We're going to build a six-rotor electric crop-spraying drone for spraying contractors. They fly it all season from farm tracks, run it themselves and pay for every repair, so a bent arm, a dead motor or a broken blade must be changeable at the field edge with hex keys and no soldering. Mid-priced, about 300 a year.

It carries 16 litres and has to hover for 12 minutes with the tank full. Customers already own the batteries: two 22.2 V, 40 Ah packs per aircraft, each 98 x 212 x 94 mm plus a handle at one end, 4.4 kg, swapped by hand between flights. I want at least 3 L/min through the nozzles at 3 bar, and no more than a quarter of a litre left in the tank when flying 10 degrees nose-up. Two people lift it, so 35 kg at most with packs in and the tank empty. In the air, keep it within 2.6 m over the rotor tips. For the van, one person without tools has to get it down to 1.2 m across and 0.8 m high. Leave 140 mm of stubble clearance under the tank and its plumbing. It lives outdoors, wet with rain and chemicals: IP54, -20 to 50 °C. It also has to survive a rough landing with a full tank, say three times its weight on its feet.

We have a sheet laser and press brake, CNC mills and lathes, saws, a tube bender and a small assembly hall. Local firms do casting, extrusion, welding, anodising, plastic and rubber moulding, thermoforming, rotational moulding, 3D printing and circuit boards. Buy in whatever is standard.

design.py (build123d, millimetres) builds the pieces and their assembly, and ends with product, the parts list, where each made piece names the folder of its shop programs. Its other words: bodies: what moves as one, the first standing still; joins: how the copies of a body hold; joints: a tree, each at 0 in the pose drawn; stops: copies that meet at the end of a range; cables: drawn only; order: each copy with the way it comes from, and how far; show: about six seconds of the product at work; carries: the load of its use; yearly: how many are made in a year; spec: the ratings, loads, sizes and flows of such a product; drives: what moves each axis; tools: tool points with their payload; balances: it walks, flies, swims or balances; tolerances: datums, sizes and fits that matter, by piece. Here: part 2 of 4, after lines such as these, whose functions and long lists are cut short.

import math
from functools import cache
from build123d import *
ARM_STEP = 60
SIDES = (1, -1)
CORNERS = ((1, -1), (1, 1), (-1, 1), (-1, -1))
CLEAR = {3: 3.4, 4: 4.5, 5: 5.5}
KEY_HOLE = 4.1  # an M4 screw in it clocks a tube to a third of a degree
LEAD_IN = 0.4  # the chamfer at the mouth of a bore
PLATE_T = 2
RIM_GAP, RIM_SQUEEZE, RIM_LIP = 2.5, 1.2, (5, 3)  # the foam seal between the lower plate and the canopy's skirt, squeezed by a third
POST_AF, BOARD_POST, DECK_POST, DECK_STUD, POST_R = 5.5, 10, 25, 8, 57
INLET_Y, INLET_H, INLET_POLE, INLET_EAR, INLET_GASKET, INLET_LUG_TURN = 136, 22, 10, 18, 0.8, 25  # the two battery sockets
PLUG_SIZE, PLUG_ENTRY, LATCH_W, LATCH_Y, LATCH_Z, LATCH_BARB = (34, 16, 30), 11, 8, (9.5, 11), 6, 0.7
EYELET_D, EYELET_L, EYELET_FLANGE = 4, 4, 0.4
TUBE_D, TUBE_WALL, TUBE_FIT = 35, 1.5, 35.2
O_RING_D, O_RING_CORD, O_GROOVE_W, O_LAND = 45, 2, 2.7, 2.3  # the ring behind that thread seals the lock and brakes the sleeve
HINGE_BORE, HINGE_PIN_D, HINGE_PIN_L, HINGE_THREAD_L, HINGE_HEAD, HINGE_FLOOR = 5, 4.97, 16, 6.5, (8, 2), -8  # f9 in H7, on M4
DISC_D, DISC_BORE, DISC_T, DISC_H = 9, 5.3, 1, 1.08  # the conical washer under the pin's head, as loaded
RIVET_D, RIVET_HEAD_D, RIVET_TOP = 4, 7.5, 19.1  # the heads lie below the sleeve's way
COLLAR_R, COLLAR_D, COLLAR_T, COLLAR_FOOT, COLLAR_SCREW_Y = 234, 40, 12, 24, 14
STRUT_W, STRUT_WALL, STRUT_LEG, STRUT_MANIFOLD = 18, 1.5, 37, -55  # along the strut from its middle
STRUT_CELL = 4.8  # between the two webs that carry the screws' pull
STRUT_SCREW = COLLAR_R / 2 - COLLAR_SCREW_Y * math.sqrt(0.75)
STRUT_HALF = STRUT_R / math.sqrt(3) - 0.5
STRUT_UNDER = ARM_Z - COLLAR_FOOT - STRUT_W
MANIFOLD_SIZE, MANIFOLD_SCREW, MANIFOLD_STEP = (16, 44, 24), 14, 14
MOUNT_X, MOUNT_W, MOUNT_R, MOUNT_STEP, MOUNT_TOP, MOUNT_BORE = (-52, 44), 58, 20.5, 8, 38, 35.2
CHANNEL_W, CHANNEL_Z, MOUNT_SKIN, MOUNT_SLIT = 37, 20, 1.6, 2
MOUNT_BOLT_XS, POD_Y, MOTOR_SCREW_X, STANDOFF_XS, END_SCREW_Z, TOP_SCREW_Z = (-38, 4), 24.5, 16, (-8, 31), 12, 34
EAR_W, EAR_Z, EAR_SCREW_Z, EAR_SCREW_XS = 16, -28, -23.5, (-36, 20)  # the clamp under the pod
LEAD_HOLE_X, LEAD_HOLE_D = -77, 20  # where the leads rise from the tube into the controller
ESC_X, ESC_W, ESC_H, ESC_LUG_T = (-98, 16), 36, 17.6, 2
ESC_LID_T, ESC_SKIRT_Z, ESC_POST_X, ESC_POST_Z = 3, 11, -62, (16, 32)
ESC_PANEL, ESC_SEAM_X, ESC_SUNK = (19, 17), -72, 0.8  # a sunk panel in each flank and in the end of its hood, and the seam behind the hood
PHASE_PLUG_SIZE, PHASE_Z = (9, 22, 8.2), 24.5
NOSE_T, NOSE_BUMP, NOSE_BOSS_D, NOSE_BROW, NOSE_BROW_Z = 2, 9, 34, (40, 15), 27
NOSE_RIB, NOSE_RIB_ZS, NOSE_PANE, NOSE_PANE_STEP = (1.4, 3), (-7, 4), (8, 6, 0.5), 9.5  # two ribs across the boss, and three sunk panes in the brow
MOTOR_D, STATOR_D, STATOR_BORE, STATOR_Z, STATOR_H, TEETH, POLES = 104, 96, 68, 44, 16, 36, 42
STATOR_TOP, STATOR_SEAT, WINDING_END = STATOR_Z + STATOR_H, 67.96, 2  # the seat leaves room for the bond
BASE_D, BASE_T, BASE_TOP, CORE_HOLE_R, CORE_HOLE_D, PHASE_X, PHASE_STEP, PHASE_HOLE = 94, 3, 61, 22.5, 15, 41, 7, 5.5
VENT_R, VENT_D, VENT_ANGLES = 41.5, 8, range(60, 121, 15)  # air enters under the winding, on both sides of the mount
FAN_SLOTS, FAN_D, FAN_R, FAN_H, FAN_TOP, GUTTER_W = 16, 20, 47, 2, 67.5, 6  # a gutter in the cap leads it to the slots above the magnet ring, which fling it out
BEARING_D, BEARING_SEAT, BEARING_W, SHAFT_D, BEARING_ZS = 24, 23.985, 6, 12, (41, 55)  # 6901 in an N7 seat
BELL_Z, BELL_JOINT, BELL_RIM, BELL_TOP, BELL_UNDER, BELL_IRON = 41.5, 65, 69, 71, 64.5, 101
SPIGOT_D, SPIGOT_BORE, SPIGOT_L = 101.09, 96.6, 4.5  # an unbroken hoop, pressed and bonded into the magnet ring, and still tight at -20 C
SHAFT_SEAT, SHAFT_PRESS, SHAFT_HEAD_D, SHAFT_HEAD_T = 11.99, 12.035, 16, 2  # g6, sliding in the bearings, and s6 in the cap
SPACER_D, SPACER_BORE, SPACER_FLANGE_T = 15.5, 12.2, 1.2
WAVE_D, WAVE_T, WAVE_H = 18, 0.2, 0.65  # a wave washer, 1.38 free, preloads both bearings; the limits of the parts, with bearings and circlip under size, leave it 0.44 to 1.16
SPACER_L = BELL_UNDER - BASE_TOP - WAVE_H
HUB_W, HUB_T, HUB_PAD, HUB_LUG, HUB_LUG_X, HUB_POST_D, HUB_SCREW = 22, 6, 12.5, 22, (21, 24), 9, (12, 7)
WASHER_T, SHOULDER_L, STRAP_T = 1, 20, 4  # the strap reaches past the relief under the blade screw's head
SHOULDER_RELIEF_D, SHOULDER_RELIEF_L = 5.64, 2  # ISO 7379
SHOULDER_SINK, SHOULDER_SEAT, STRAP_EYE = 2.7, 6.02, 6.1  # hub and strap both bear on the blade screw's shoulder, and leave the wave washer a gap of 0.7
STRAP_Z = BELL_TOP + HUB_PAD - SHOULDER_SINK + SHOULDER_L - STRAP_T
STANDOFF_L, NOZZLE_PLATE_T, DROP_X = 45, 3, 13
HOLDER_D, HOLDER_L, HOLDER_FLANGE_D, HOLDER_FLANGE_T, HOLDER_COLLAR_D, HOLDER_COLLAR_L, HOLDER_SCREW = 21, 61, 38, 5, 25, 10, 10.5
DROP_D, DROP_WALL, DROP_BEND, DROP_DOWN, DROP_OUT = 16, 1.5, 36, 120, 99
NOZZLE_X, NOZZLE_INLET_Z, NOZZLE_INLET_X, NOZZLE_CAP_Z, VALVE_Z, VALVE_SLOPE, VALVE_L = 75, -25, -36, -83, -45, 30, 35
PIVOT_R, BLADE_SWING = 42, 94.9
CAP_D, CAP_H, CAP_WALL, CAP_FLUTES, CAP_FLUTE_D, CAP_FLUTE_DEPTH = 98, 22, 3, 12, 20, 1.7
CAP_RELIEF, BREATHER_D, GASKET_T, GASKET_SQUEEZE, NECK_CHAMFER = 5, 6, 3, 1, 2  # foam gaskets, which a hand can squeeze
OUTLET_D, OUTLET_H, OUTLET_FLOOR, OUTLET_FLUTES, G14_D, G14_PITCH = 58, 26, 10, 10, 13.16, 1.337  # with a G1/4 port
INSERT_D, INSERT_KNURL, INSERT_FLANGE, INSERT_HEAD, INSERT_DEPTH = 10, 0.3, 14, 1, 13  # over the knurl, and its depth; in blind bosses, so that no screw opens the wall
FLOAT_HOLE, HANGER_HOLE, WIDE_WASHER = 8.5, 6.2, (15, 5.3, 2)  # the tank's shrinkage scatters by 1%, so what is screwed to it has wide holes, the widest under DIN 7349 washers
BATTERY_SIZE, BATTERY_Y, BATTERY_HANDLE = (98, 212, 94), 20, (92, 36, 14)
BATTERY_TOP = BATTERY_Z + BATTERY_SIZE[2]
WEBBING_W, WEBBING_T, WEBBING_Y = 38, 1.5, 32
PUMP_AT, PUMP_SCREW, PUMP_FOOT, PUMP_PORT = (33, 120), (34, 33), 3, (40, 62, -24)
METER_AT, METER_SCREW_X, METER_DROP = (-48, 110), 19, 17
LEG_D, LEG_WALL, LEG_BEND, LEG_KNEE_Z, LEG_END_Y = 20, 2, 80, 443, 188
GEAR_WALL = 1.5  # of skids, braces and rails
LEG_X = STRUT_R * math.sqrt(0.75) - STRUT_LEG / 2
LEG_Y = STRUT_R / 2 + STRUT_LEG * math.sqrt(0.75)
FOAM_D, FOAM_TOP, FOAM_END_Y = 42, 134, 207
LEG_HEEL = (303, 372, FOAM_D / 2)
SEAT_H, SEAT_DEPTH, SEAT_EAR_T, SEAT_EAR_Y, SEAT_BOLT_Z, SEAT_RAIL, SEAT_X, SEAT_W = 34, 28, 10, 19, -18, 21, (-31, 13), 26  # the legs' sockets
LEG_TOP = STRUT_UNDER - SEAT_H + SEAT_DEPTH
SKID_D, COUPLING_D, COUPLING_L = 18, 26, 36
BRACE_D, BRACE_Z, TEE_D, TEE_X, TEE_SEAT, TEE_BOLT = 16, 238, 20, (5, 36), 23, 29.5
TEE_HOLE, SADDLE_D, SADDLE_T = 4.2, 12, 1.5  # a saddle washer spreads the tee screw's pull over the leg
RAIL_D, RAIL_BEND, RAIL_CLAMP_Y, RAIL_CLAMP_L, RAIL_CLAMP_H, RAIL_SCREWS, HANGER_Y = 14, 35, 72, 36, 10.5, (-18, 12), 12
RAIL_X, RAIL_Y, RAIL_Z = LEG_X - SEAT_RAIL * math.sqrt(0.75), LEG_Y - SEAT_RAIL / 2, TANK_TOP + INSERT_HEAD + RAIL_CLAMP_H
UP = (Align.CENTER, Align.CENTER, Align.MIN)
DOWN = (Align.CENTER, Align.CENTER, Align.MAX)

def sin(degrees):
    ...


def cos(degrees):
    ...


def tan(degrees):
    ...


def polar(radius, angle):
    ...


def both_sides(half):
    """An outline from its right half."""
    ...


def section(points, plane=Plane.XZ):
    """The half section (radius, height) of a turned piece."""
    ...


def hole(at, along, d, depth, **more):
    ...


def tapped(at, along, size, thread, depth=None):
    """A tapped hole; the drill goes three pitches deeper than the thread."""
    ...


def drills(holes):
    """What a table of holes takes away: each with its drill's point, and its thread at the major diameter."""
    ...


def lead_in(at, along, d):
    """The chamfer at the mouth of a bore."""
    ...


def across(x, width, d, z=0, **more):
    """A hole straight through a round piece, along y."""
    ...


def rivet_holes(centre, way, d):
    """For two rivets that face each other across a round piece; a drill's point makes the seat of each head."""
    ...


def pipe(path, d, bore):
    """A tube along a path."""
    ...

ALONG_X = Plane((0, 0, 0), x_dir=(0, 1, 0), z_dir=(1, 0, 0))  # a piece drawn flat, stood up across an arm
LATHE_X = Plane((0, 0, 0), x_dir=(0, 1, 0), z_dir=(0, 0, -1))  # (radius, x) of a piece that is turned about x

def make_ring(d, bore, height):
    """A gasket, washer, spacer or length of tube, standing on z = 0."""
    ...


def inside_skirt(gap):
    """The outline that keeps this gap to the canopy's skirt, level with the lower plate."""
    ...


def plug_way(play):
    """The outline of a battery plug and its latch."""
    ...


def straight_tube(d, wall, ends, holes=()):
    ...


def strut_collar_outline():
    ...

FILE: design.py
COLLAR_HOLES = [*rivet_holes((0, 0, 0), (1, 0, 0), COLLAR_D), *(tapped((side * COLLAR_SCREW_Y, -COLLAR_FOOT, 0), (0, 1, 0), 4, 8.2, 9.5) for side in SIDES)]


@cache
def make_strut_collar():
    with BuildPart() as collar:
        extrude(strut_collar_outline(), amount=COLLAR_T / 2, both=True)
        Hole(TUBE_FIT / 2)
        add([lead_in((0, 0, side * COLLAR_T / 2), (0, 0, -side), TUBE_FIT) for side in SIDES], mode=Mode.SUBTRACT)
        add(drills(COLLAR_HOLES), mode=Mode.SUBTRACT)
    return collar.part


STRUT_HOLES = [hole((0, y, STRUT_W / 2), (0, 0, -1), CLEAR[4], STRUT_W + 1) for side in SIDES
               for y in (side * STRUT_SCREW, STRUT_LEG + side * SEAT_EAR_Y, STRUT_MANIFOLD + side * MANIFOLD_SCREW)]


def strut_section():
    inner = STRUT_W - 2 * STRUT_WALL
    with BuildSketch() as profile:
        RectangleRounded(STRUT_W, STRUT_W, 1)
        RectangleRounded(STRUT_CELL, inner, 0.5, mode=Mode.SUBTRACT)
        with GridLocations((inner + STRUT_CELL) / 2 + STRUT_WALL, 0, 2, 1):
            RectangleRounded((inner - STRUT_CELL) / 2 - STRUT_WALL, inner, 0.5, mode=Mode.SUBTRACT)
    return profile.sketch


@cache
def make_strut():
    """Along y, with x pointing away from the body; both ends are mitred."""
    with BuildPart() as strut:
        extrude(Plane.XZ * strut_section(), amount=STRUT_HALF + STRUT_W, both=True)
        for side in SIDES:
            split(bisect_by=Plane((0, side * STRUT_HALF, 0), z_dir=(sin(ARM_STEP / 2), -side * cos(ARM_STEP / 2), 0)))
        add(drills(STRUT_HOLES), mode=Mode.SUBTRACT)
    return strut.part


# ================================================================ motor pod; x counts from the motor's axis
def pod_outline():
    with BuildSketch() as outline:
        Circle(MOUNT_R)
        Rectangle(2 * MOUNT_R, MOUNT_STEP, align=(Align.CENTER, Align.MIN))
        with Locations((0, (MOUNT_STEP + MOUNT_TOP) / 2)):
            RectangleRounded(MOUNT_W, MOUNT_TOP - MOUNT_STEP, 1)
    return outline.sketch


def motor_mount_section():
    """The extrusion: a clamp for the tube, a channel for the speed controller and two hollow walls that carry the motor."""
    void_w, void_z = (MOUNT_W - CHANNEL_W) / 2 - 2 * MOUNT_SKIN, 2 * END_SCREW_Z - MOUNT_STEP
    with BuildSketch() as profile:
        add(pod_outline())
        RectangleRounded(EAR_W, -EAR_Z, 1, align=(Align.CENTER, Align.MAX))
        Circle(MOUNT_BORE / 2, mode=Mode.SUBTRACT)
        with Locations((0, MOUNT_TOP)):
            RectangleRounded(CHANNEL_W, 2 * (MOUNT_TOP - CHANNEL_Z), 0.5, mode=Mode.SUBTRACT)
        with Locations(*((side * (MOUNT_W + CHANNEL_W) / 4, void_z) for side in SIDES)):
            RectangleRounded(void_w, 2 * TOP_SCREW_Z - MOUNT_TOP + 0.5 - void_z, 1, align=(Align.CENTER, Align.MIN), mode=Mode.SUBTRACT)
    return profile.sketch


MOTOR_SCREWS = [(x * MOTOR_SCREW_X, y * POD_Y) for x, y in CORNERS]
STANDOFFS = [(x, side * POD_Y) for x in STANDOFF_XS for side in SIDES]
END_SCREWS = [((x, side * POD_Y, z), way) for x, z, way in ((MOUNT_X[0], END_SCREW_Z, -1), (MOUNT_X[1], END_SCREW_Z, 1), (MOUNT_X[1], TOP_SCREW_Z, 1)) for side in SIDES]
MOUNT_HOLES = [*(across(x, 2 * MOUNT_R, KEY_HOLE) for x in MOUNT_BOLT_XS),
               *(tapped((x, EAR_W / 2, EAR_SCREW_Z), (0, -1, 0), 4, EAR_W / 2 + 0.5, EAR_W + 1) for x in EAR_SCREW_XS),
               *(hole((x, -EAR_W / 2, EAR_SCREW_Z), (0, 1, 0), CLEAR[4], EAR_W / 2 - 1) for x in EAR_SCREW_XS),
               *(hole((*at, MOUNT_STEP), (0, 0, 1), CLEAR[4], MOUNT_TOP - MOUNT_STEP + 1) for at in MOTOR_SCREWS),
               *(tapped((*at, MOUNT_STEP), (0, 0, 1), 3, 9) for at in STANDOFFS),
               *(tapped(place, (-way, 0, 0), 3, 7) for place, way in END_SCREWS)]


@cache
def make_motor_mount():
    with BuildPart() as mount:
        extrude(ALONG_X.offset(MOUNT_X[0]) * motor_mount_section(), amount=MOUNT_X[1] - MOUNT_X[0])
        Box(3 * MOTOR_D, MOUNT_SLIT, MOUNT_W, align=DOWN, mode=Mode.SUBTRACT)
        add(drills(MOUNT_HOLES), mode=Mode.SUBTRACT)
    return mount.part


def nose_bumps(inset):
    """A round boss over the tube's end and a brow over the phase leads."""
    with BuildSketch() as outline:
        Circle(NOSE_BOSS_D / 2 - inset)
        with Locations((0, NOSE_BROW_Z)):
            RectangleRounded(*(size - 2 * inset for size in NOSE_BROW), 5.5 - inset)
    return outline.sketch


@cache
def make_nose_cap():
    """Closes the pod's outer end; z = 0 lies on the mount."""
    with BuildPart() as cap:
        extrude(pod_outline(), amount=NOSE_T)
        extrude(nose_bumps(0), amount=NOSE_BUMP, taper=8)
        fillet(cap.edges(Select.NEW).filter_by_position(Axis.Z, NOSE_T - 0.1, NOSE_T + 0.1), 0.8)
        fillet(cap.edges().group_by(Axis.Z)[-1], 2.5)
        with BuildPart(mode=Mode.SUBTRACT) as rooms:
            extrude(nose_bumps(NOSE_T), amount=NOSE_BUMP - NOSE_T, taper=8)
            fillet(rooms.edges().group_by(Axis.Z)[-1], 0.5)
        with BuildSketch(Plane.XY.offset(NOSE_BUMP)):
            for z in NOSE_RIB_ZS:
                with Locations((0, z)):
                    Rectangle(2 * math.sqrt((NOSE_BOSS_D / 2 - 4) ** 2 - z * z) - 1, NOSE_RIB[0])
        extrude(amount=NOSE_RIB[1], taper=3)
        with BuildSketch(Plane.XY.offset(NOSE_BUMP)), Locations((0, NOSE_BROW_Z)), GridLocations(NOSE_PANE_STEP, 0, 3, 1):
            RectangleRounded(*NOSE_PANE[:2], 1)
        extrude(amount=-NOSE_PANE[2], taper=8, mode=Mode.SUBTRACT)
        with Locations(*((y, z) for (_, y, z), way in END_SCREWS if way > 0)):
            Hole(CLEAR[3] / 2)
    return cap.part


# The motor's pieces count z from the arm's axis, and their profiles are (radius, z)
BASE_OUTSIDE = [(STATOR_SEAT / 2 - 0.5, BASE_TOP), (STATOR_SEAT / 2, BASE_TOP - 0.5), (STATOR_SEAT / 2, STATOR_Z), (STATOR_BORE / 2 + 2, STATOR_Z),
                (STATOR_BORE / 2 + 2, MOUNT_TOP + BASE_T), (BASE_D / 2, MOUNT_TOP + BASE_T), (BASE_D / 2, MOUNT_TOP)]
BASE_WAIST = BEARING_D / 2 - 1.5
BASE_UPPER_SEAT = [(BEARING_SEAT / 2 + LEAD_IN, BASE_TOP), (BEARING_SEAT / 2, BASE_TOP - LEAD_IN), (BEARING_SEAT / 2, BEARING_ZS[1]), (BASE_WAIST, BEARING_ZS[1])]
BASE_LOWER_SEAT = [(BEARING_SEAT / 2 + LEAD_IN, MOUNT_TOP), (BEARING_SEAT / 2, MOUNT_TOP + LEAD_IN), (BEARING_SEAT / 2, BEARING_ZS[0] + BEARING_W), (BASE_WAIST, BEARING_ZS[0] + BEARING_W)]
BASE_HOLES = [*(tapped((*at, MOUNT_TOP), (0, 0, 1), 4, 11.5) for at in MOTOR_SCREWS),
              *(hole((*polar(CORE_HOLE_R, angle), MOUNT_TOP), (0, 0, 1), CORE_HOLE_D, BASE_TOP - MOUNT_TOP + 1) for angle in (24, 90, 156, 204, 270, 336)),  # for lightness
              *(hole((*polar(VENT_R, side * angle), MOUNT_TOP), (0, 0, 1), VENT_D, BASE_T + 0.5) for side in SIDES for angle in VENT_ANGLES),
              *(hole((PHASE_X, k * PHASE_STEP, MOUNT_TOP), (0, 0, 1), PHASE_HOLE, BASE_T + 1) for k in (-1, 0, 1))]


@cache
def make_motor_base():
    with BuildPart() as base:
        revolve(section([*BASE_OUTSIDE, *BASE_LOWER_SEAT, *reversed(BASE_UPPER_SEAT)]), Axis.Z)
        add(drills(BASE_HOLES), mode=Mode.SUBTRACT)
    return base.part


SPIGOT_END = BELL_JOINT - SPIGOT_L
BELL_CROWN = [(22, BELL_TOP), (MOTOR_D / 2 - 0.7, BELL_RIM), (MOTOR_D / 2, BELL_RIM - 0.7)]
BELL_SKIRT = [(SPIGOT_D / 2 - LEAD_IN, SPIGOT_END), (SPIGOT_D / 2, SPIGOT_END + LEAD_IN), (SPIGOT_D / 2, BELL_JOINT), (MOTOR_D / 2, BELL_JOINT)]
BELL_RECESS = [(SPIGOT_BORE / 2, SPIGOT_END), (SPIGOT_BORE / 2, BELL_UNDER), (SHAFT_D / 2, BELL_UNDER)]
HUB_SCREWS = [(x * HUB_SCREW[0], y * HUB_SCREW[1]) for x, y in CORNERS]
BELL_HOLES = [tapped((*at, BELL_TOP), (0, 0, -1), 3, BELL_TOP - BELL_UNDER + 1) for at in HUB_SCREWS]


@cache
def make_rotor_cap():
    with BuildPart() as cap:
        revolve(section([(SHAFT_D / 2, BELL_TOP), *BELL_CROWN, *reversed(BELL_SKIRT), *BELL_RECESS]), Axis.Z)
        with BuildSketch(Plane.XY.offset(FAN_TOP)):
            Circle(SPIGOT_BORE / 2)
            Circle(SPIGOT_BORE / 2 - GUTTER_W, mode=Mode.SUBTRACT)
        extrude(amount=BELL_UNDER - FAN_TOP, mode=Mode.SUBTRACT)
        with BuildSketch(Plane.XY.offset(FAN_TOP)), PolarLocations(FAN_R + FAN_D / 2, FAN_SLOTS):
            Circle(FAN_D / 2)
        extrude(amount=-FAN_H, mode=Mode.SUBTRACT)
        add(drills(BELL_HOLES), mode=Mode.SUBTRACT)
    return cap.part


SHAFT_END, SHAFT_GROOVE = MOUNT_TOP + 0.3, (5.75, BEARING_ZS[0] - 1, BEARING_ZS[0] + 0.1)  # groove for DIN 471 12 x 1
SHAFT_OUTSIDE = [(SHAFT_SEAT / 2 - 0.4, SHAFT_END), (SHAFT_SEAT / 2, SHAFT_END + 0.4), (SHAFT_SEAT / 2, BELL_UNDER - 0.5), (SHAFT_PRESS / 2, BELL_UNDER), (SHAFT_PRESS / 2, BELL_TOP),
                 (SHAFT_HEAD_D / 2, BELL_TOP), (SHAFT_HEAD_D / 2, BELL_TOP + SHAFT_HEAD_T)]


@cache
def make_motor_shaft():
    r, low, high = SHAFT_GROOVE
    with BuildPart() as shaft:
        revolve(section([(0, SHAFT_END), *SHAFT_OUTSIDE, (0, BELL_TOP + SHAFT_HEAD_T)]), Axis.Z)
        revolve(section([(r, low), (SHAFT_D, low), (SHAFT_D, high), (r, high)]), Axis.Z, mode=Mode.SUBTRACT)
    return shaft.part


SPACER_OUTSIDE = [(SPACER_D / 2, 0), (SPACER_D / 2, SPACER_L - SPACER_FLANGE_T), (WAVE_D / 2, SPACER_L - SPACER_FLANGE_T), (WAVE_D / 2, SPACER_L)]


@cache
def make_shaft_spacer():
    """Stands on the upper bearing's inner ring; its flange seats the wave washer."""
    with BuildPart() as spacer:
        revolve(section([*SPACER_OUTSIDE, (SPACER_BORE / 2, SPACER_L), (SPACER_BORE / 2, 0)]), Axis.Z)
    return spacer.part


HUB_L, HUB_POST_H, HUB_PILOT = 2 * PIVOT_R + HUB_W, STRAP_Z - BELL_TOP, (SHAFT_HEAD_D + 0.1, SHAFT_HEAD_T + 0.3)
HUB_HOLES = [tapped((0, 0, HUB_POST_H), (0, 0, -1), 4, 9), *(tapped((side * PIVOT_R, 0, 0), (0, 0, 1), 5, HUB_PAD - SHOULDER_SINK + 1.6, HUB_PAD) for side in SIDES),
             *(hole((*at, HUB_T), (0, 0, -1), CLEAR[3], HUB_T + 1) for at in HUB_SCREWS)]


@cache
def make_hub():
    """z = 0 lies on the rotor cap. A lug beside each pivot ends the blade's swing."""
    with BuildPart() as hub:
        with BuildSketch():
            SlotOverall(HUB_L, HUB_W)
        extrude(amount=HUB_LUG)
        with Locations((0, 0, HUB_T)):
            Box(2 * HUB_LUG_X[0], HUB_L, HUB_LUG, align=UP, mode=Mode.SUBTRACT)
        with Locations(*((side * (HUB_LUG_X[1] + 20), 0, HUB_PAD) for side in SIDES)):
            Box(40, HUB_L, HUB_LUG, align=UP, mode=Mode.SUBTRACT)
        Cylinder(HUB_POST_D / 2, HUB_POST_H, align=UP)
        with GridLocations(2 * PIVOT_R, 0, 2, 1), Locations((0, 0, HUB_PAD)):
            Cylinder(SHOULDER_SEAT / 2, SHOULDER_SINK, align=DOWN, mode=Mode.SUBTRACT)
        Cylinder(HUB_PILOT[0] / 2, HUB_PILOT[1], align=UP, mode=Mode.SUBTRACT)
        add([lead_in((0, 0, 0), (0, 0, 1), HUB_PILOT[0]), *drills(HUB_HOLES)], mode=Mode.SUBTRACT)
    return hub.part


STRAP_HOLES = [hole((side * PIVOT_R, 0, STRAP_T), (0, 0, -1), STRAP_EYE, STRAP_T + 1) for side in SIDES]


@cache
def hub_strap_blank():
    with BuildPart() as blank:
        with BuildSketch():
            SlotOverall(HUB_L - 4, HUB_W - 4)
            Circle(CLEAR[4] / 2, mode=Mode.SUBTRACT)
            with GridLocations(PIVOT_R - 2, 0, 2, 1):
                RectangleRounded(24, 9, 3, mode=Mode.SUBTRACT)
        extrude(amount=STRAP_T)
    return blank.part


@cache
def make_hub_strap():
    with BuildPart() as strap:
        add(hub_strap_blank())
        add(drills(STRAP_HOLES), mode=Mode.SUBTRACT)
    return strap.part


HOLDER_SCREWS = [(x * HOLDER_SCREW, y * HOLDER_SCREW) for x, y in CORNERS]


@cache
def make_nozzle_plate():
    with BuildPart() as plate:
        with BuildSketch():
            with Locations((sum(STANDOFF_XS) / 2, 0)):
                RectangleRounded(STANDOFF_XS[1] - STANDOFF_XS[0] + 10, 2 * POD_Y + 10, 5)
            with Locations(*((sum(STANDOFF_XS) / 2, side * (POD_Y + 13)) for side in SIDES)):
                Circle(16.5, mode=Mode.SUBTRACT)  # for the key of the motor's screws
            with Locations(*STANDOFFS, *((DROP_X + x, y) for x, y in HOLDER_SCREWS)):
                Circle(CLEAR[3] / 2, mode=Mode.SUBTRACT)
        extrude(amount=NOZZLE_PLATE_T)
    return plate.part


HOLDER_BORE, HOLDER_SET_Z = DROP_D + 0.2, HOLDER_COLLAR_L / 2 - HOLDER_L
HOLDER_OUTSIDE = [(HOLDER_COLLAR_D / 2 - 0.5, -HOLDER_L), (HOLDER_COLLAR_D / 2, 0.5 - HOLDER_L), (HOLDER_COLLAR_D / 2, HOLDER_COLLAR_L - HOLDER_L), (HOLDER_D / 2, HOLDER_COLLAR_L - HOLDER_L),
                  (HOLDER_D / 2, -HOLDER_FLANGE_T), (HOLDER_FLANGE_D / 2, -HOLDER_FLANGE_T), (HOLDER_FLANGE_D / 2, 0)]
HOLDER_MOUTH = [(HOLDER_BORE / 2 + LEAD_IN, -HOLDER_L), (HOLDER_BORE / 2, LEAD_IN - HOLDER_L)]
HOLDER_HOLES = [*(tapped((*at, 0), (0, 0, -1), 3, HOLDER_FLANGE_T + 1) for at in HOLDER_SCREWS), tapped((0, HOLDER_COLLAR_D / 2, HOLDER_SET_Z), (0, -1, 0), 4, 7)]


@cache
def make_tube_holder():
    with BuildPart() as holder:
        revolve(section([*HOLDER_OUTSIDE, (HOLDER_BORE / 2, 0), *reversed(HOLDER_MOUTH)]), Axis.Z)
        add(drills(HOLDER_HOLES), mode=Mode.SUBTRACT)
    return holder.part


def bent(points, radius):
    """The centre line of a tube through the corner points, bent to one radius."""
    points = [Vector(p) for p in points]
    edges, start = [], points[0]
    for before, corner, after in zip(points, points[1:], points[2:]):
        into, out = (corner - before).normalized(), (after - corner).normalized()
        back = radius * tan(into.get_angle(out) / 2)
        edges += [Edge.make_line(start, corner - into * back), Edge.make_tangent_arc(corner - into * back, into, start := corner + out * back)]
    return Wire([*edges, Edge.make_line(start, points[-1])])


DROP_PATH = ((0, 0, 0), (0, 0, -DROP_DOWN), (DROP_OUT, 0, -DROP_DOWN))


@cache
def make_drop_tube():
    with BuildPart() as tube:
        add(pipe(bent(DROP_PATH, DROP_BEND), DROP_D, DROP_D - 2 * DROP_WALL))
    return tube.part


# ================================================================ landing gear
def leg_socket_outline(ears):
    half = [(SEAT_X[0], SEAT_W / 2), *([(-6, SEAT_W / 2), (-6, SEAT_EAR_Y + 6), (SEAT_X[1], SEAT_EAR_Y + 6)] if ears else [(SEAT_X[1], SEAT_W / 2)])]
    with BuildSketch() as outline:
        Polygon(*((x, -y) for x, y in half), *reversed(half), align=None)
        fillet(outline.vertices(), 5.5)
    return outline.sketch


SEAT_BORES = ((0, LEG_D + 0.2), (-SEAT_RAIL, RAIL_D + 0.2))
SEAT_HOLES = [hole((SEAT_X[1], 0, SEAT_BOLT_Z), (-1, 0, 0), CLEAR[4], SEAT_X[1] - SEAT_X[0] + 1), *(tapped((0, side * SEAT_EAR_Y, 0), (0, 0, -1), 4, SEAT_EAR_T + 1.5) for side in SIDES)]


@cache
def make_leg_socket():
    """Hangs under a strut, and takes a leg and the end of a tank rail."""
    with BuildPart() as socket:
        extrude(leg_socket_outline(False), amount=-SEAT_H)
        extrude(leg_socket_outline(True), amount=-SEAT_EAR_T)
        for x, d in SEAT_BORES:
            with Locations((x, 0, -SEAT_H)):
                Cylinder(d / 2, SEAT_DEPTH, align=UP, mode=Mode.SUBTRACT)
            add(lead_in((x, 0, -SEAT_H), (0, 0, 1), d), mode=Mode.SUBTRACT)
        add(drills(SEAT_HOLES), mode=Mode.SUBTRACT)
    return socket.part


def leg_points(x, y):
    """The corners of the leg on the x and y side."""
    return [Vector(x * a, y * b, z) for a, b, z in ((LEG_X, LEG_Y, LEG_TOP), (LEG_X, LEG_Y, LEG_KNEE_Z), LEG_HEEL, (LEG_HEEL[0], LEG_END_Y, LEG_HEEL[2]))]


def on_leg(x, y, z):
    _, knee, heel, _ = leg_points(x, y)
    return knee + (heel - knee) * ((z - knee.Z) / (heel.Z - knee.Z))


def tee_plane(x, y):
    """Where a brace meets a leg: x runs along the brace, and the leg lies in the plane of x and z."""
    up = on_leg(x, y, LEG_KNEE_Z) - on_leg(x, y, BRACE_Z)
    return Plane(on_leg(x, y, BRACE_Z), x_dir=(-x, 0, 0), z_dir=(0, up.Y, up.Z))


TEE_LEAN = 90 - (on_leg(1, 1, BRACE_Z) - on_leg(1, 1, LEG_KNEE_Z)).get_angle(Vector(1, 0, 0))
TEE_SCREW = Vector(cos(TEE_LEAN), 0, -sin(TEE_LEAN))
BRACE_HALF = on_leg(1, 1, BRACE_Z).X


def socket_bolt_hole(x, y, d):
    """For the bolt through a leg's socket, in the tube of diameter d on that side."""
    out = Vector(x * cos(ARM_STEP / 2), y * sin(ARM_STEP / 2), 0)
    centre = Vector(x * LEG_X, y * LEG_Y, STRUT_UNDER + SEAT_BOLT_Z) - out * (SEAT_RAIL if d == RAIL_D else 0)
    return hole(centre + out * d / 2, -out, CLEAR[4], d + 1)


def leg_holes(x):
    plane = tee_plane(x, -1)
    way = plane.from_local_coords(TEE_SCREW) - plane.origin
    return [socket_bolt_hole(x, -1, LEG_D), hole(plane.origin - way * LEG_D / 2, way, TEE_HOLE, LEG_D + 1)]


@cache
def make_leg(x):
    """The front leg on the x side, which is also the rear leg on the other."""
    with BuildPart() as leg:
        add(pipe(bent(leg_points(x, -1), LEG_BEND), LEG_D, LEG_D - 2 * LEG_WALL))
        add(drills(leg_holes(x)), mode=Mode.SUBTRACT)
    return leg.part


@cache
def make_foam_foot(x):
    """A length of foam tube as it lies on the heel of that leg."""
    heel = leg_points(x, -1)[2]
    with BuildPart() as foam:
        add(pipe(bent((on_leg(x, -1, FOAM_TOP), heel, (heel.X, -FOAM_END_Y, heel.Z)), LEG_BEND), FOAM_D, LEG_D + 0.1))
    return foam.part


SKID = (-LEG_END_Y, LEG_END_Y)
SKID_HOLES = [hole((0, 0, -SKID_D / 2), (0, 0, 1), 3, 4)]  # drains the legs


@cache
def make_skid():
    return straight_tube(SKID_D, GEAR_WALL, SKID, SKID_HOLES)


COUPLING_OUTSIDE = [(COUPLING_D / 2 - 0.5, COUPLING_L / 2), (COUPLING_D / 2, COUPLING_L / 2 - 0.5), (COUPLING_D / 2, -COUPLING_L / 2)]
COUPLING_INSIDE = [(LEG_D / 2 + 0.6, COUPLING_L / 2), (LEG_D / 2 + 0.1, COUPLING_L / 2 - 0.5), (LEG_D / 2 + 0.1, 0), (SKID_D / 2 + 0.1, 0), (SKID_D / 2 + 0.1, -COUPLING_L / 2)]


@cache
def make_skid_coupling():
    with BuildPart() as coupling:
        revolve(section([*COUPLING_OUTSIDE, *reversed(COUPLING_INSIDE)]), Axis.Z)
    return coupling.part


BRACE = (TEE_SEAT - BRACE_HALF, BRACE_HALF - TEE_SEAT)
BRACE_HOLES = [across(side * (BRACE_HALF - TEE_BOLT), BRACE_D, CLEAR[3]) for side in SIDES]


@cache
def make_brace():
    return straight_tube(BRACE_D, GEAR_WALL, BRACE, BRACE_HOLES)


TEE_BORE, TEE_COPE = BRACE_D + 0.2, LEG_D + 0.04
TEE_INSIDE = [(TEE_BORE / 2 + LEAD_IN, TEE_X[1]), (TEE_BORE / 2, TEE_X[1] - LEAD_IN), (TEE_BORE / 2, TEE_SEAT)]

TEE_HOLES = [across(TEE_BOLT, TEE_D, CLEAR[3]), tapped(TEE_SCREW * (LEG_D / 2 - 0.5), TEE_SCREW, 4, 12, 16)]


@cache
def make_brace_tee():
    """x counts from the leg's axis; the closed end is coped to the leg."""
    with BuildPart() as tee:
        revolve(section([(0, TEE_X[0]), (TEE_D / 2, TEE_X[0]), (TEE_D / 2, TEE_X[1]), *TEE_INSIDE, (0, TEE_SEAT)], LATHE_X), Axis.X)
        Cylinder(TEE_COPE / 2, 2 * TEE_D, rotation=(0, TEE_LEAN, 0), mode=Mode.SUBTRACT)
        add(drills(TEE_HOLES), mode=Mode.SUBTRACT)
    return tee.part


RAIL_PATH = [(RAIL_X, y * RAIL_Y, z) for y, z in ((-1, LEG_TOP), (-1, RAIL_Z), (1, RAIL_Z), (1, LEG_TOP))]
RAIL_HOLES = [socket_bolt_hole(1, y, RAIL_D) for y in SIDES]


@cache
def make_tank_rail():
    with BuildPart() as rail:
        add(pipe(bent(RAIL_PATH, RAIL_BEND), RAIL_D, RAIL_D - 2 * GEAR_WALL))
        add(drills(RAIL_HOLES), mode=Mode.SUBTRACT)
    return rail.part


# ================================================================ standard parts
CAP_HEADS = {3: (5.5, 3, 2.5), 4: (7, 4, 3), 5: (8.5, 5, 4)}  # ISO 4762: head diameter, height, key
BUTTON_HEADS = {3: (5.7, 1.65, 2), 4: (7.6, 2.2, 2.5), 5: (9.5, 2.75, 3), 6: (10.5, 3.3, 4)}  # ISO 7380
LOCK_NUTS = {3: (5.5, 2.4, 4), 4: (7, 3.2, 5)}  # ISO 10511: across flats, height of the hexagon, height


def hexagon(flats, z=0):
    with BuildSketch(Plane.XY.offset(z)) as sketch:
        RegularPolygon(flats / 2, 6, major_radius=False)
    return sketch.sketch


@cache
def make_screw(standard, size, length):
    d, h, key = (CAP_HEADS if standard == "ISO4762" else BUTTON_HEADS)[size]
    crown = [(d / 2, 0.9 * h), (0.45 * d, h)] if standard == "ISO4762" else [(d / 2, 0.15 * h), (0.4 * d, 0.6 * h), (0.62 * key, h)]
    with BuildPart() as screw:
        revolve(section([(0, -length), (0.39 * size, -length), (size / 2, 0.12 * size - length), (size / 2, 0), (d / 2, 0), *crown, (0, h)]), Axis.Z)
        extrude(hexagon(key, h), amount=-0.55 * h, mode=Mode.SUBTRACT)
    return screw.part


@cache
def make_lock_nut(size):
    flats, hex_h, h = LOCK_NUTS[size]
    with BuildPart() as nut:
        extrude(hexagon(flats), amount=hex_h)
        Cylinder(0.47 * flats, h, align=UP)
        Hole(size / 2)
    return nut.part


@cache
def make_standoff(length, stud):
    """M3, with a stud below or tapped right through."""
    with BuildPart() as standoff:
        extrude(hexagon(POST_AF), amount=length)
        if stud:
            Cylinder(1.5, stud, align=DOWN)
        with Locations((0, 0, length)):
            Cylinder(1.5, stud or length, align=DOWN, mode=Mode.SUBTRACT)
    return standoff.part


@cache
def make_rivet():
    """ISO 15974 closed-end blind rivet as set; the top of its head lies on z = 0, and its tail is smooth."""
    r, head, bulb = RIVET_D / 2, RIVET_HEAD_D / 2, 2.75
    grip = RIVET_TOP - math.sqrt((TUBE_D / 2 - TUBE_WALL) ** 2 - bulb ** 2)
    with BuildPart() as rivet:
        revolve(section([(0, -1.5), (1.1, -1.5), (1.1, 0), (head, 0), (r, 0.6 * (r - head)), (r, -grip), (bulb, -grip), (bulb, -grip - 1.5), (r, -grip - 2.3), (r, -8), (0, -8)]), Axis.Z)
        fillet(rivet.edges().sort_by(Axis.Z)[0], 1.2)
    return rivet.part


@cache
def make_fold_spring():
    """Conical spring washer, 1.2 high when free, as the hinge pin squeezes it."""
    rise = DISC_H - DISC_T
    with BuildPart() as disc:
        revolve(section([(DISC_D / 2, 0), (DISC_D / 2, DISC_T), (DISC_BORE / 2, DISC_T + rise), (DISC_BORE / 2, rise)]), Axis.Z)
    return disc.part


@cache
def make_o_ring():
    """ISO 3601, drawn before the sleeve squeezes it."""
    with BuildPart() as ring:
        Torus((O_RING_D + O_RING_CORD) / 2, O_RING_CORD / 2)
    return ring.part


@cache
def make_wave_washer():
    """Three waves, at their working height."""
    wave = (WAVE_H - WAVE_T) / 2
    rims = [Edge.make_spline([(*polar(d / 2, angle), wave + wave * cos(3 * angle)) for angle in range(0, 360, 10)], periodic=True) for d in (SPACER_BORE, WAVE_D)]
    with BuildPart() as washer:
        extrude(Face.make_surface_from_curves(*rims), amount=WAVE_T, dir=(0, 0, 1))
    return washer.part


@cache
def make_bearing_ring(outer):
    with BuildPart() as ring:
        add(make_ring(BEARING_D, 16, BEARING_W) if outer else make_ring(15.8, SHAFT_D, BEARING_W))
        with Locations((0, 0, BEARING_W / 2)):
            Torus(8.3, 0.9 if outer else 0.95, mode=Mode.ADD if outer else Mode.SUBTRACT)
    return ring.part


@cache
def make_saddle_washer():
    """The crest of the leg, whose axis runs along x, lies at z = 0."""
    with BuildPart() as washer:
        with Locations((0, 0, SADDLE_T)):
            Cylinder(SADDLE_D / 2, SADDLE_D / 2, align=DOWN)
        with Locations((0, 0, -LEG_D / 2)):
            Cylinder(LEG_D / 2, 2 * SADDLE_D, rotation=(0, 90, 0), mode=Mode.SUBTRACT)
        Hole(CLEAR[4] / 2)
    return washer.part


@cache
def make_hinge_pin():
    """Low-head shoulder screw, 5 mm on M4; its head bears on z = 0."""
    (head_d, head_h), r, end = HINGE_HEAD, HINGE_PIN_D / 2, -HINGE_PIN_L - HINGE_THREAD_L
    with BuildPart() as pin:
        revolve(section([(0, end), (1.6, end), (2, end + 0.4), (2, -HINGE_PIN_L - 1.2), (1.55, -HINGE_PIN_L - 1.2), (1.55, -HINGE_PIN_L), (r - 0.2, -HINGE_PIN_L), (r, 0.2 - HINGE_PIN_L), (r, 0),
                         (head_d / 2, 0), (head_d / 2, head_h - 0.3), (head_d / 2 - 0.3, head_h), (0, head_h)]), Axis.Z)
        extrude(hexagon(2.5, head_h), amount=-1.6, mode=Mode.SUBTRACT)
    return pin.part


@cache
def make_blade_screw():
    """ISO 7379 shoulder screw, 6 mm on M5, with its grinding relief under the head."""
    ground, neck = SHOULDER_L - SHOULDER_RELIEF_L, SHOULDER_RELIEF_D / 2
    with BuildPart() as screw:
        revolve(section([(0, -9.5), (2, -9.5), (2.5, -9), (2.5, -2.4), (1.93, -2.4), (1.93, 0), (3, 0), (3, ground), (neck, ground), (neck, SHOULDER_L), (5, SHOULDER_L), (5, SHOULDER_L + 4.1),
                         (4.6, SHOULDER_L + 4.5), (0, SHOULDER_L + 4.5)]), Axis.Z)
        extrude(hexagon(3, SHOULDER_L + 4.5), amount=-2.4, mode=Mode.SUBTRACT)
    return screw.part


@cache
def make_circlip():
    """DIN 471 12 x 1."""
    r = SHAFT_GROOVE[0]
    with BuildPart() as clip:
        with BuildSketch():
            with Locations((0, 0.36)):
                Circle(r + 1.44)
            with Locations((0, -r - 0.6)):
                RectangleRounded(10, 3.6, 1.2)
            Circle(r, mode=Mode.SUBTRACT)
            Rectangle(3.3, 2 * SHAFT_D, align=(Align.CENTER, Align.MAX), mode=Mode.SUBTRACT)
            with GridLocations(6.7, 0, 2, 1), Locations((0, -r - 0.8)):
                Circle(0.8, mode=Mode.SUBTRACT)
        extrude(amount=1)
    return clip.part


@cache
def make_tank_insert():
    """A blind M5 insert with a flange, knurled outside; z = 0 is the tank's skin."""
    r = (INSERT_D - INSERT_KNURL) / 2  # half way down the knurl, whose crests push the melt into its grooves
    with BuildPart() as insert:
        revolve(section([(0, -INSERT_DEPTH), (r, -INSERT_DEPTH), (r, 0), (INSERT_FLANGE / 2, 0), (INSERT_FLANGE / 2, INSERT_HEAD), (2.5, INSERT_HEAD),
                         (2.5, 2 - INSERT_DEPTH), (0, 2 - INSERT_DEPTH)]), Axis.Z)
    return insert.part


def make_tank_washer():
    return make_ring(*WIDE_WASHER)


@cache
def make_grommet(hole_d, bore, panel, flange_d, lip):
    """The panel's outer face lies on z = 0."""
    with BuildPart() as grommet:
        with Locations((0, 0, lip / 2), (0, 0, -panel - lip / 2)):
            Cylinder(flange_d / 2, lip)
        fillet(grommet.edges(), 0.4 * lip)
        Cylinder(hole_d / 2, panel, align=DOWN)
        Hole(bore / 2)
        fillet(grommet.edges().filter_by(GeomType.CIRCLE).filter_by(lambda edge: abs(edge.radius - bore / 2) < 0.01), 0.2 * lip)
    return grommet.part


@cache
def make_tube_grommet():
    """A 20 x 15 x 1.5 grommet as it lies in the arm's tube, whose axis is x."""
    r, lip = TUBE_D / 2, 2
    with BuildPart() as grommet:
        Cylinder(LEAD_HOLE_D / 2 + 2.5, TUBE_D, align=UP)
        Cylinder(r + lip, TUBE_D, rotation=(0, 90, 0), mode=Mode.INTERSECT)
        Cylinder(r - TUBE_WALL - lip, TUBE_D, rotation=(0, 90, 0), mode=Mode.SUBTRACT)
        add(straight_tube(TUBE_D, TUBE_WALL, (-r, r), [hole((0, 0, r), (0, 0, -1), LEAD_HOLE_D, 8)]), mode=Mode.SUBTRACT)
        Hole(7.5)
    return grommet.part


@cache
def make_eyelet():
    """Goes through a canopy grommet and takes the screw's pull."""
    with BuildPart() as eyelet:
        revolve(section([(1.55, 0), (EYELET_D / 2, 0), (EYELET_D / 2, EYELET_L), (4, EYELET_L), (4, EYELET_L + EYELET_FLANGE), (1.55, EYELET_L + EYELET_FLANGE)]), Axis.Z)
    return eyelet.part


@cache
def make_rim_seal():
    """An L-shaped strip stuck round the lower plate, whose underside lies on z = 0; drawn before the skirt squeezes it."""
    with BuildPart() as seal:
        extrude(Pos(0, 0, -RIM_LIP[1]) * inside_skirt(-RIM_SQUEEZE), amount=RIM_LIP[1] + PLATE_T)
        extrude(inside_skirt(RIM_GAP), amount=PLATE_T, mode=Mode.SUBTRACT)
        extrude(inside_skirt(RIM_GAP + RIM_LIP[0]), amount=RIM_LIP[1], both=True, mode=Mode.SUBTRACT)
    return seal.part


@cache
def make_vent_valve():
    """A duckbill that lets air into the tank and no liquid out, drawn open; z = 0 is the cap's inner face."""
    r = BREATHER_D / 2
    with BuildPart() as valve:
        revolve(section([(1.8, CAP_WALL + 1), (5, CAP_WALL + 1), (5, CAP_WALL), (r, CAP_WALL), (r, 0), (r + 0.7, 0), (r + 0.7, -0.8), (r - 0.3, -2.5), (1.8, -9), (1.2, -9), (1.8, -2.5)]), Axis.Z)
    return valve.part


TIED_LEADS = ((12.2, 1.5), (11.3, -2.3))  # from the leg's axis


@cache
def make_cable_tie():
    """Drawn tight round a leg and the two leads that lie on its +x side."""
    def loop(out):
        with BuildSketch() as inside:
            Circle(LEG_D / 2 + out)
            with Locations((9.6, 0)):
                Circle(5.3 + out)
            Polygon(*((x, y) for y, x in both_sides([polar(LEG_D / 2 + out, 29), ((5.3 + out) * cos(29), 9.6 + (5.3 + out) * sin(29))])), align=None)
        return inside.sketch

    with BuildPart() as tie:
        extrude(loop(1.2) - loop(0), amount=1.8, both=True)
        with Locations((-LEG_D / 2 - 2.6, 0)):
            Box(4.6, 6.4, 6.2)
    return tie.part


@cache
def make_tube_plug():
    """A ribbed plug for the drop tube, whose end lies on z = 0."""
    r = DROP_D / 2 - DROP_WALL
    with BuildPart() as plug:
        Cylinder(DROP_D / 2, 3, align=UP)
        fillet(plug.edges().sort_by(Axis.Z)[-1], 1.2)
        Cylinder(r - 1.2, 11, align=DOWN)
        with Locations(*((0, 0, -2.4 * k) for k in range(1, 5))):
            Cylinder(r + 0.03, 0.9, align=UP)
        Cylinder(r - 2.4, 11, align=DOWN, mode=Mode.SUBTRACT)
    return plug.part


@cache
def make_case(x, y, z, edge):
    """The potted case of a bought module, standing on z = 0."""
    with BuildPart() as case:
        Box(x, y, z, align=UP)
        fillet(case.edges().filter_by(Axis.Z), 2 * edge)
        chamfer(case.edges().group_by(Axis.Z)[-1], edge)
    return case.part


# ================================================================ bought units
@cache
def make_stator_core():
    yoke = STATOR_BORE / 2 + 3.5
    with BuildPart() as core:
        with BuildSketch(Plane.XY.offset(STATOR_Z)):
            Circle(STATOR_D / 2)
            Circle(STATOR_D / 2 - 1.2, mode=Mode.SUBTRACT)
            with PolarLocations(STATOR_D / 2, TEETH, start_angle=180 / TEETH):
                Rectangle(4, 2, mode=Mode.SUBTRACT)
            with PolarLocations(yoke - 1, TEETH):
                Rectangle(STATOR_D / 2 - yoke + 0.4, 3, align=(Align.MIN, Align.CENTER))
            Circle(yoke)
            Circle(STATOR_BORE / 2, mode=Mode.SUBTRACT)
        extrude(amount=STATOR_H)
    return core.part


WINDING_Z, WINDING_TOP = STATOR_Z - WINDING_END, STATOR_TOP + WINDING_END


@cache
def make_stator_winding():
    with BuildPart() as winding:
        revolve(section([(STATOR_BORE / 2 + 4, WINDING_Z), (STATOR_D / 2 - 1.8, WINDING_Z), (STATOR_D / 2 - 1.8, WINDING_TOP), (STATOR_BORE / 2 + 4, WINDING_TOP)]), Axis.Z)
        add(make_stator_core(), mode=Mode.SUBTRACT)
    return winding.part


@cache
def make_magnet_ring():
    with BuildPart() as ring:
        revolve(section([(BELL_IRON / 2, BELL_Z), (MOTOR_D / 2, BELL_Z), (MOTOR_D / 2, BELL_JOINT), (BELL_IRON / 2, BELL_JOINT)]), Axis.Z)
        with BuildSketch(Plane.XY.offset(STATOR_Z)):
            with PolarLocations(STATOR_D / 2 + 0.5, POLES):
                Rectangle(2.3, 6, align=(Align.MIN, Align.CENTER))
        extrude(amount=STATOR_H)
    return ring.part


PHASE_PLUG = Pos(ESC_X[1], 0, PHASE_Z - PHASE_PLUG_SIZE[2] / 2)


@cache
def make_speed_controller():
    """Lies on the floor of the mount's channel, which takes its heat; its lidded end stands out in the rotor's wash, and two lugs take its screws."""
    x, length, top = (ESC_X[0] + MOUNT_X[0] - ESC_LUG_T) / 2, MOUNT_X[0] - ESC_LUG_T - ESC_X[0], CHANNEL_Z + ESC_H
    with BuildPart() as esc:
        with Locations((sum(ESC_X) / 2, 0, CHANNEL_Z)):
            Box(ESC_X[1] - ESC_X[0], ESC_W, ESC_H, align=UP)
        chamfer(esc.edges().filter_by(Axis.X).group_by(Axis.Z)[-1], 1)
        with Locations((x, 0, ESC_SKIRT_Z)):
            Box(length, ESC_W, CHANNEL_Z - ESC_SKIRT_Z, align=UP)
        Cylinder(CHANNEL_Z - 0.2, -2 * ESC_X[0], rotation=(0, 90, 0), mode=Mode.SUBTRACT)
        with BuildSketch(Plane.XY.offset(top)), Locations((x - 0.5, 0)):
            RectangleRounded(length + 1, ESC_W + 2, 2)
        extrude(amount=-ESC_LID_T)
        with Locations((ESC_SEAM_X, 0, top)):
            Box(ESC_SUNK, ESC_W + 2, ESC_SUNK, align=DOWN, mode=Mode.SUBTRACT)
        with Locations(*(((ESC_X[0] + ESC_SEAM_X) / 2, side * ESC_W / 2, top - ESC_LID_T - 2) for side in SIDES)):
            Box(ESC_PANEL[0], 2 * ESC_SUNK, ESC_PANEL[1], align=DOWN, mode=Mode.SUBTRACT)
        with Locations((ESC_X[0], 0, top - ESC_LID_T - 2)):
            Box(2 * ESC_SUNK, ESC_W - 6, ESC_H - ESC_LID_T - 4, align=DOWN, mode=Mode.SUBTRACT)
        for side in SIDES:  # the posts and screws that hold the case together
            with Locations((ESC_POST_X, side * (ESC_W / 2 + 2), ESC_POST_Z[0])):
                Cylinder(3, ESC_POST_Z[1] - ESC_POST_Z[0], align=UP)
            with Locations((ESC_POST_X, side * (ESC_W / 2 + 2.5), ESC_POST_Z[1])):
                Cylinder(2.25, 2.5, align=UP)
                add(extrude(hexagon(2, 2.5), amount=-1.3, mode=Mode.PRIVATE), mode=Mode.SUBTRACT)
        add(PHASE_PLUG * make_plug(*PHASE_PLUG_SIZE, False), mode=Mode.SUBTRACT)
        with BuildSketch(ALONG_X.offset(MOUNT_X[0])):
            with Locations(*((side * (POD_Y - 2), (END_SCREW_Z + MOUNT_TOP) / 2 - 3) for side in SIDES)):
                RectangleRounded(11.4, MOUNT_TOP - END_SCREW_Z + 1, 2)
            Circle(TUBE_D / 2 + 2, mode=Mode.SUBTRACT)
            with Locations(*((side * POD_Y, END_SCREW_Z) for side in SIDES)):
                Circle(CLEAR[3] / 2, mode=Mode.SUBTRACT)
        extrude(amount=-ESC_LUG_T)
    return esc.part


VALVE = Plane((0, 0, VALVE_Z), x_dir=(0, 1, 0), z_dir=(-cos(VALVE_SLOPE), 0, -sin(VALVE_SLOPE)))  # the anti-drip valve's axis
NOZZLE_EAR_Z, NOZZLE_EAR_W = 15.5, 13


@cache
def make_nozzle_body():
    """About the drop tube's axis: a slit collar, a stem with the inlet, and the branch of the anti-drip valve."""
    with BuildPart() as body:
        Cylinder(13, 22, rotation=(0, 90, 0))
        with BuildSketch(Plane.XZ):
            with Locations((0, NOZZLE_EAR_Z - 3)):
                RectangleRounded(18, 17, 4)
        extrude(amount=NOZZLE_EAR_W / 2, both=True)
        Cylinder(7.5, -NOZZLE_CAP_Z + 8, align=DOWN)
        with Locations(Plane((NOZZLE_INLET_X, 0, NOZZLE_INLET_Z), z_dir=(1, 0, 0))):
            Cylinder(5.5, 52, align=UP)
            with Locations(*((0, 0, 4 * k) for k in range(1, 6))):  # the hose barb's ridges
                Cone(5.4, 6.1, 3, align=UP)
        with Locations((0, 0, NOZZLE_EAR_Z + 5.5)):  # a ring on the collar's ear, and a ledge on each side under it
            Cylinder(5, 1.5, align=UP)
            Cylinder(2, 4, mode=Mode.SUBTRACT)
        with Locations((0, 0, -11)):
            Box(20, 23, 3)
        with Locations(VALVE):
            Cylinder(9.5, VALVE_L, align=UP)
            with Locations((0, 4, 2), (0, -4, -2)):  # to the diaphragm and back
                Cylinder(2, VALVE_L + 2, align=UP, mode=Mode.SUBTRACT)
        add(drills([hole((NOZZLE_INLET_X, 0, NOZZLE_INLET_Z), (1, 0, 0), 3, -NOZZLE_INLET_X - 3, tap=5, tap_depth=6), hole((-3.8, 0, NOZZLE_INLET_Z), (0, 0, -1), 3, NOZZLE_INLET_Z - VALVE_Z - 3),
                    hole((0, 0, NOZZLE_CAP_Z - 8), (0, 0, 1), 5, VALVE_Z - NOZZLE_CAP_Z + 3.5)]), mode=Mode.SUBTRACT)
        Cylinder(DROP_D / 2 + 0.03, 30, rotation=(0, 90, 0), mode=Mode.SUBTRACT)
        Box(30, 1.5, 30, align=UP, mode=Mode.SUBTRACT)
        add(drills([hole((0, NOZZLE_EAR_W / 2, NOZZLE_EAR_Z), (0, -1, 0), CLEAR[4], NOZZLE_EAR_W / 2), hole((0, 0, NOZZLE_EAR_Z), (0, -1, 0), 4, NOZZLE_EAR_W)]), mode=Mode.SUBTRACT)
    return body.part


@cache
def make_valve_cap():
    """z = 0 lies at the end of the valve's branch."""
    with BuildPart() as cap:
        revolve(section([(9.5, -8), (12, -8), (12, 5), (7, 7), (7, 15), (0, 15), (0, 13), (4, 13), (4, 3.5), (7, 2), (9.5, 2)]), Axis.Z)
        with PolarLocations(12.3, 6), Locations((0, 0, -2)):
            Box(3.4, 3, 12)
    return cap.part


@cache
def make_diaphragm():
    with BuildPart() as diaphragm:
        revolve(section([(0, 1.5), (4, 1.5), (7, 0), (9.4, 0), (9.4, 2), (7, 2), (4, 2.7), (0, 2.7)]), Axis.Z)
    return diaphragm.part


@cache
def make_spray_cap():
    """The green cap that holds the tip; z = 0 is its upper rim."""
    with BuildPart() as cap:
        revolve(section([(7.5, 0), (11, 0), (11.5, -2), (11.5, -11), (9, -17), (6, -20), (4, -20), (4, -10), (7.5, -10)]), Axis.Z)
        with PolarLocations(11.7, 8), Locations((0, 0, -6)):
            Box(2.6, 2.4, 11)
        with BuildSketch(Plane.YZ):  # two wings for the fingers
            for side in SIDES:
                Polygon(*((side * y, z) for y, z in ((10, -2), (15, -4), (16, -20), (13, -22), (6, -19))[::-side]), align=None)
        extrude(amount=1.2, both=True)
    return cap.part


@cache
def make_spray_tip():
    with BuildPart() as tip:
        revolve(section([(2.5, -8), (7.4, -8), (7.4, -10), (4, -10), (4, -21), (2, -24), (0.6, -24), (0.6, -22), (2.5, -19)]), Axis.Z)
    return tip.part


FITTING_L = 16


@cache
def make_hose_fitting():
    """Push-in fitting, M5 to 6 mm hose; the thread points to -z."""
    with BuildPart() as fitting:
        revolve(section([(0, -4), (2.5, -4), (2.5, 0), (4.9, 0), (4.9, FITTING_L - 3), (0, FITTING_L - 3)]), Axis.Z)
        extrude(hexagon(10), amount=4)
        Hole(1.4)
        with Locations((0, 0, 2)):
            Cylinder(3, FITTING_L, align=UP, mode=Mode.SUBTRACT)
        revolve(section([(3, 7), (4.4, 7), (4.4, 10), (3.8, 10), (3.8, FITTING_L), (3, FITTING_L)]), Axis.Z, mode=Mode.SUBTRACT)
    return fitting.part


@cache
def make_fitting_collar():
    """The collet that grips the hose; its bead catches in the fitting."""
    with BuildPart() as collar:
        revolve(section([(3, 8), (3.7, 8), (4.3, 9.4), (4.3, 10), (3.75, 10), (3.75, FITTING_L - 2.2), (5.5, FITTING_L - 2.2), (5.5, FITTING_L), (3, FITTING_L)]), Axis.Z)
    return collar.part


def port(at, way, hose, length):
    """A push-in socket for a hose, and the passage in it."""
    plane = Plane(at, z_dir=way)
    return Solid.make_cylinder(hose / 2 + 3, length, plane), Solid.make_cylinder(hose / 2, 12, plane.offset(length - 12)).fuse(Solid.make_cylinder(hose / 2 - 1, length, plane))


def add_ports(body, ports):
    return body.fuse(*(socket for socket, _ in ports)).cut(*(passage for _, passage in ports))


MANIFOLD_OUT, MANIFOLD_IN, MANIFOLD_Z = 20, 34, -16
COLLET = (11, 6, 2.2)


@cache
def make_manifold():
    """One 8 mm inlet below, three 6 mm outlets toward +x; z = 0 lies on the strut."""
    with BuildPart() as manifold:
        Box(*MANIFOLD_SIZE, align=DOWN)
        fillet(manifold.edges().filter_by(Axis.Z), 4)
        add(add_ports(manifold.part, [port((0, 0, MANIFOLD_Z), (0, 0, -1), 8, MANIFOLD_IN + MANIFOLD_Z),
                                      *(port((0, k * MANIFOLD_STEP, MANIFOLD_Z), (1, 0, 0), 6, MANIFOLD_OUT) for k in (-1, 0, 1))]), mode=Mode.REPLACE)
        with Locations((0, 0, MANIFOLD_Z)):
            Cylinder(2.6, 2 * MANIFOLD_STEP + 5, rotation=(90, 0, 0), mode=Mode.SUBTRACT)
        with GridLocations(0, 2 * MANIFOLD_SCREW, 1, 2):
            Cylinder(2, 9, align=DOWN, mode=Mode.SUBTRACT)
    return manifold.part


ELBOW_DROP, ELBOW_OUT = 18, 28


@cache
def make_outlet_elbow():
    """G1/4 to 12 mm hose; z = 0 seats on the outlet cap."""
    with BuildPart() as elbow:
        Cylinder(G14_D / 2, 7, align=UP)
        extrude(hexagon(17), amount=-6)
        Cylinder(8, ELBOW_DROP + 9, align=DOWN)
        add(add_ports(elbow.part, [port((0, 0, -ELBOW_DROP), (1, 0, 0), 12, ELBOW_OUT)]), mode=Mode.REPLACE)
        with Locations((0, 0, -ELBOW_DROP - 4)):
            Cylinder(4.5, 2 * ELBOW_DROP, align=UP, mode=Mode.SUBTRACT)
    return elbow.part


PUMP_CASE_H, PUMP_CAN_D, PUMP_CAN_H, PUMP_MOTOR_Y = 30, 52, 21, -8


@cache
def make_pump():
    """Foot, crankcase, valve head and stator; z = 0 lies on the tank's inserts."""
    reach, y, z = PUMP_PORT
    with BuildPart() as pump:
        with BuildSketch():
            RectangleRounded(2 * PUMP_SCREW[0] + 16, 2 * PUMP_SCREW[1] + 16, 8)
            with GridLocations(2 * PUMP_SCREW[0], 2 * PUMP_SCREW[1], 2, 2):
                Circle(FLOAT_HOLE / 2, mode=Mode.SUBTRACT)
        extrude(amount=-PUMP_FOOT)
        with BuildSketch():
            with Locations((0, 6)):
                RectangleRounded(48, 84, 12)
        extrude(amount=-PUMP_CASE_H)
        with BuildSketch(Plane.XY.offset(-2)):
            with Locations((0, y)):
                RectangleRounded(48, 42, 6)
        extrude(amount=-44)
        add(add_ports(pump.part, [port((0, y, z), (1, 0, 0), 12, reach), port((0, y, z), (-1, 0, 0), 8, reach)]), mode=Mode.REPLACE)
        with Locations((0, PUMP_MOTOR_Y, -PUMP_CASE_H)):
            Cylinder(PUMP_CAN_D / 2 - 4.5, PUMP_CAN_H - 4, align=DOWN)
            Cylinder(4.03, 2 * PUMP_CAN_H, mode=Mode.SUBTRACT)
            with Locations((0, 0, 8)):
                Cylinder(11, 13, align=UP, mode=Mode.SUBTRACT)  # the eccentric's room
    return pump.part


@cache
def make_pump_rotor():
    r = PUMP_CAN_D / 2
    with BuildPart() as rotor:
        revolve(section([(0, -PUMP_CAN_H - 1), (r - 2, -PUMP_CAN_H - 1), (r, 1 - PUMP_CAN_H), (r, -1), (r - 4, -1), (r - 4, 2 - PUMP_CAN_H), (4, 2 - PUMP_CAN_H), (4, 9), (0, 9)]), Axis.Z)
        with Locations((1.5, 0, 8.1)):
            Cylinder(8, 12.8, align=UP)
    return rotor.part


METER_IN, METER_OUT, METER_FORK = 30, 46, 8


@cache
def make_flow_meter():
    """One inlet at +y, two outlets at -y; z = 0 lies on the tank's inserts."""
    with BuildPart() as meter:
        with BuildSketch():
            SlotCenterToCenter(2 * METER_SCREW_X, 16)
            with GridLocations(2 * METER_SCREW_X, 0, 2, 1):
                Circle(FLOAT_HOLE / 2, mode=Mode.SUBTRACT)
        extrude(amount=-PUMP_FOOT)
        Box(20, 34, METER_DROP + 10, align=DOWN)
        with Locations((0, -22, -METER_DROP)):
            Box(2 * METER_FORK + 15, 16, 15)
        add(add_ports(meter.part, [port((0, -22, -METER_DROP), (0, 1, 0), 8, METER_IN + 22),
                                   *(port((side * METER_FORK, -22, -METER_DROP), (0, -1, 0), 8, METER_OUT - 22) for side in SIDES)]), mode=Mode.REPLACE)
        with Locations((0, -22, -METER_DROP)):
            Cylinder(3.5, 2 * METER_FORK + 6, rotation=(0, 90, 0), mode=Mode.SUBTRACT)
    return meter.part


@cache
def make_webbing():
    """A strap round both rails, drawn down on the batteries through its buckle and laid back on its hooks; z = 0 is the floor."""
    edge, gap = BATTERY_SIZE[0] - 2, 0.4

    def loop(out):
        r, low, high = RAIL_D / 2 + out, BATTERY_TOP + WEBBING_T - out, BATTERY_TOP + WEBBING_T + gap + out
        with BuildSketch(Plane.XZ) as inside:
            with GridLocations(2 * RAIL_X, 0, 2, 1), Locations((0, RAIL_Z)):
                Circle(r)
            Polygon(*both_sides([(edge, low), (RAIL_X - r * sin(28), RAIL_Z - r * cos(28)), (RAIL_X + r * sin(12), RAIL_Z + r * cos(12)), (edge, high)]), align=None)
        return inside.sketch

    with BuildPart() as strap:
        extrude(loop(WEBBING_T) - loop(0), amount=WEBBING_W / 2, both=True)
        with Locations((0, 0, BATTERY_TOP + 2 * WEBBING_T + gap)):
            Box(2 * edge - 20, WEBBING_W, WEBBING_T, align=UP)
            with Locations((edge - 12, 0)):
                Box(14, WEBBING_W + 6, 3, align=UP)
    return strap.part


@cache
def make_battery():
    """A cased pack with a handle at its rear end."""
    w, reach, t = BATTERY_HANDLE
    with BuildPart() as pack:
        add(make_case(*BATTERY_SIZE, 3))
        with BuildSketch(Plane.XY.offset(BATTERY_SIZE[2] / 2)), Locations((0, BATTERY_SIZE[1] / 2)):
            RectangleRounded(w, 2 * reach, 12)
            RectangleRounded(w - 12, 2 * reach - 16, 6, mode=Mode.SUBTRACT)
        extrude(amount=t)
    return pack.part


def battery_socket_foot():
    with BuildSketch() as foot:
        RectangleRounded(PLUG_SIZE[0] + 6, PLUG_SIZE[1] + 6, 3)
        RectangleRounded(LATCH_W + 7, 2 * INLET_EAR + 7, 3)
        add(plug_way(0), mode=Mode.SUBTRACT)
        with GridLocations(0, 2 * INLET_EAR, 1, 2):
            Circle(1.5, mode=Mode.SUBTRACT)
    return foot.sketch
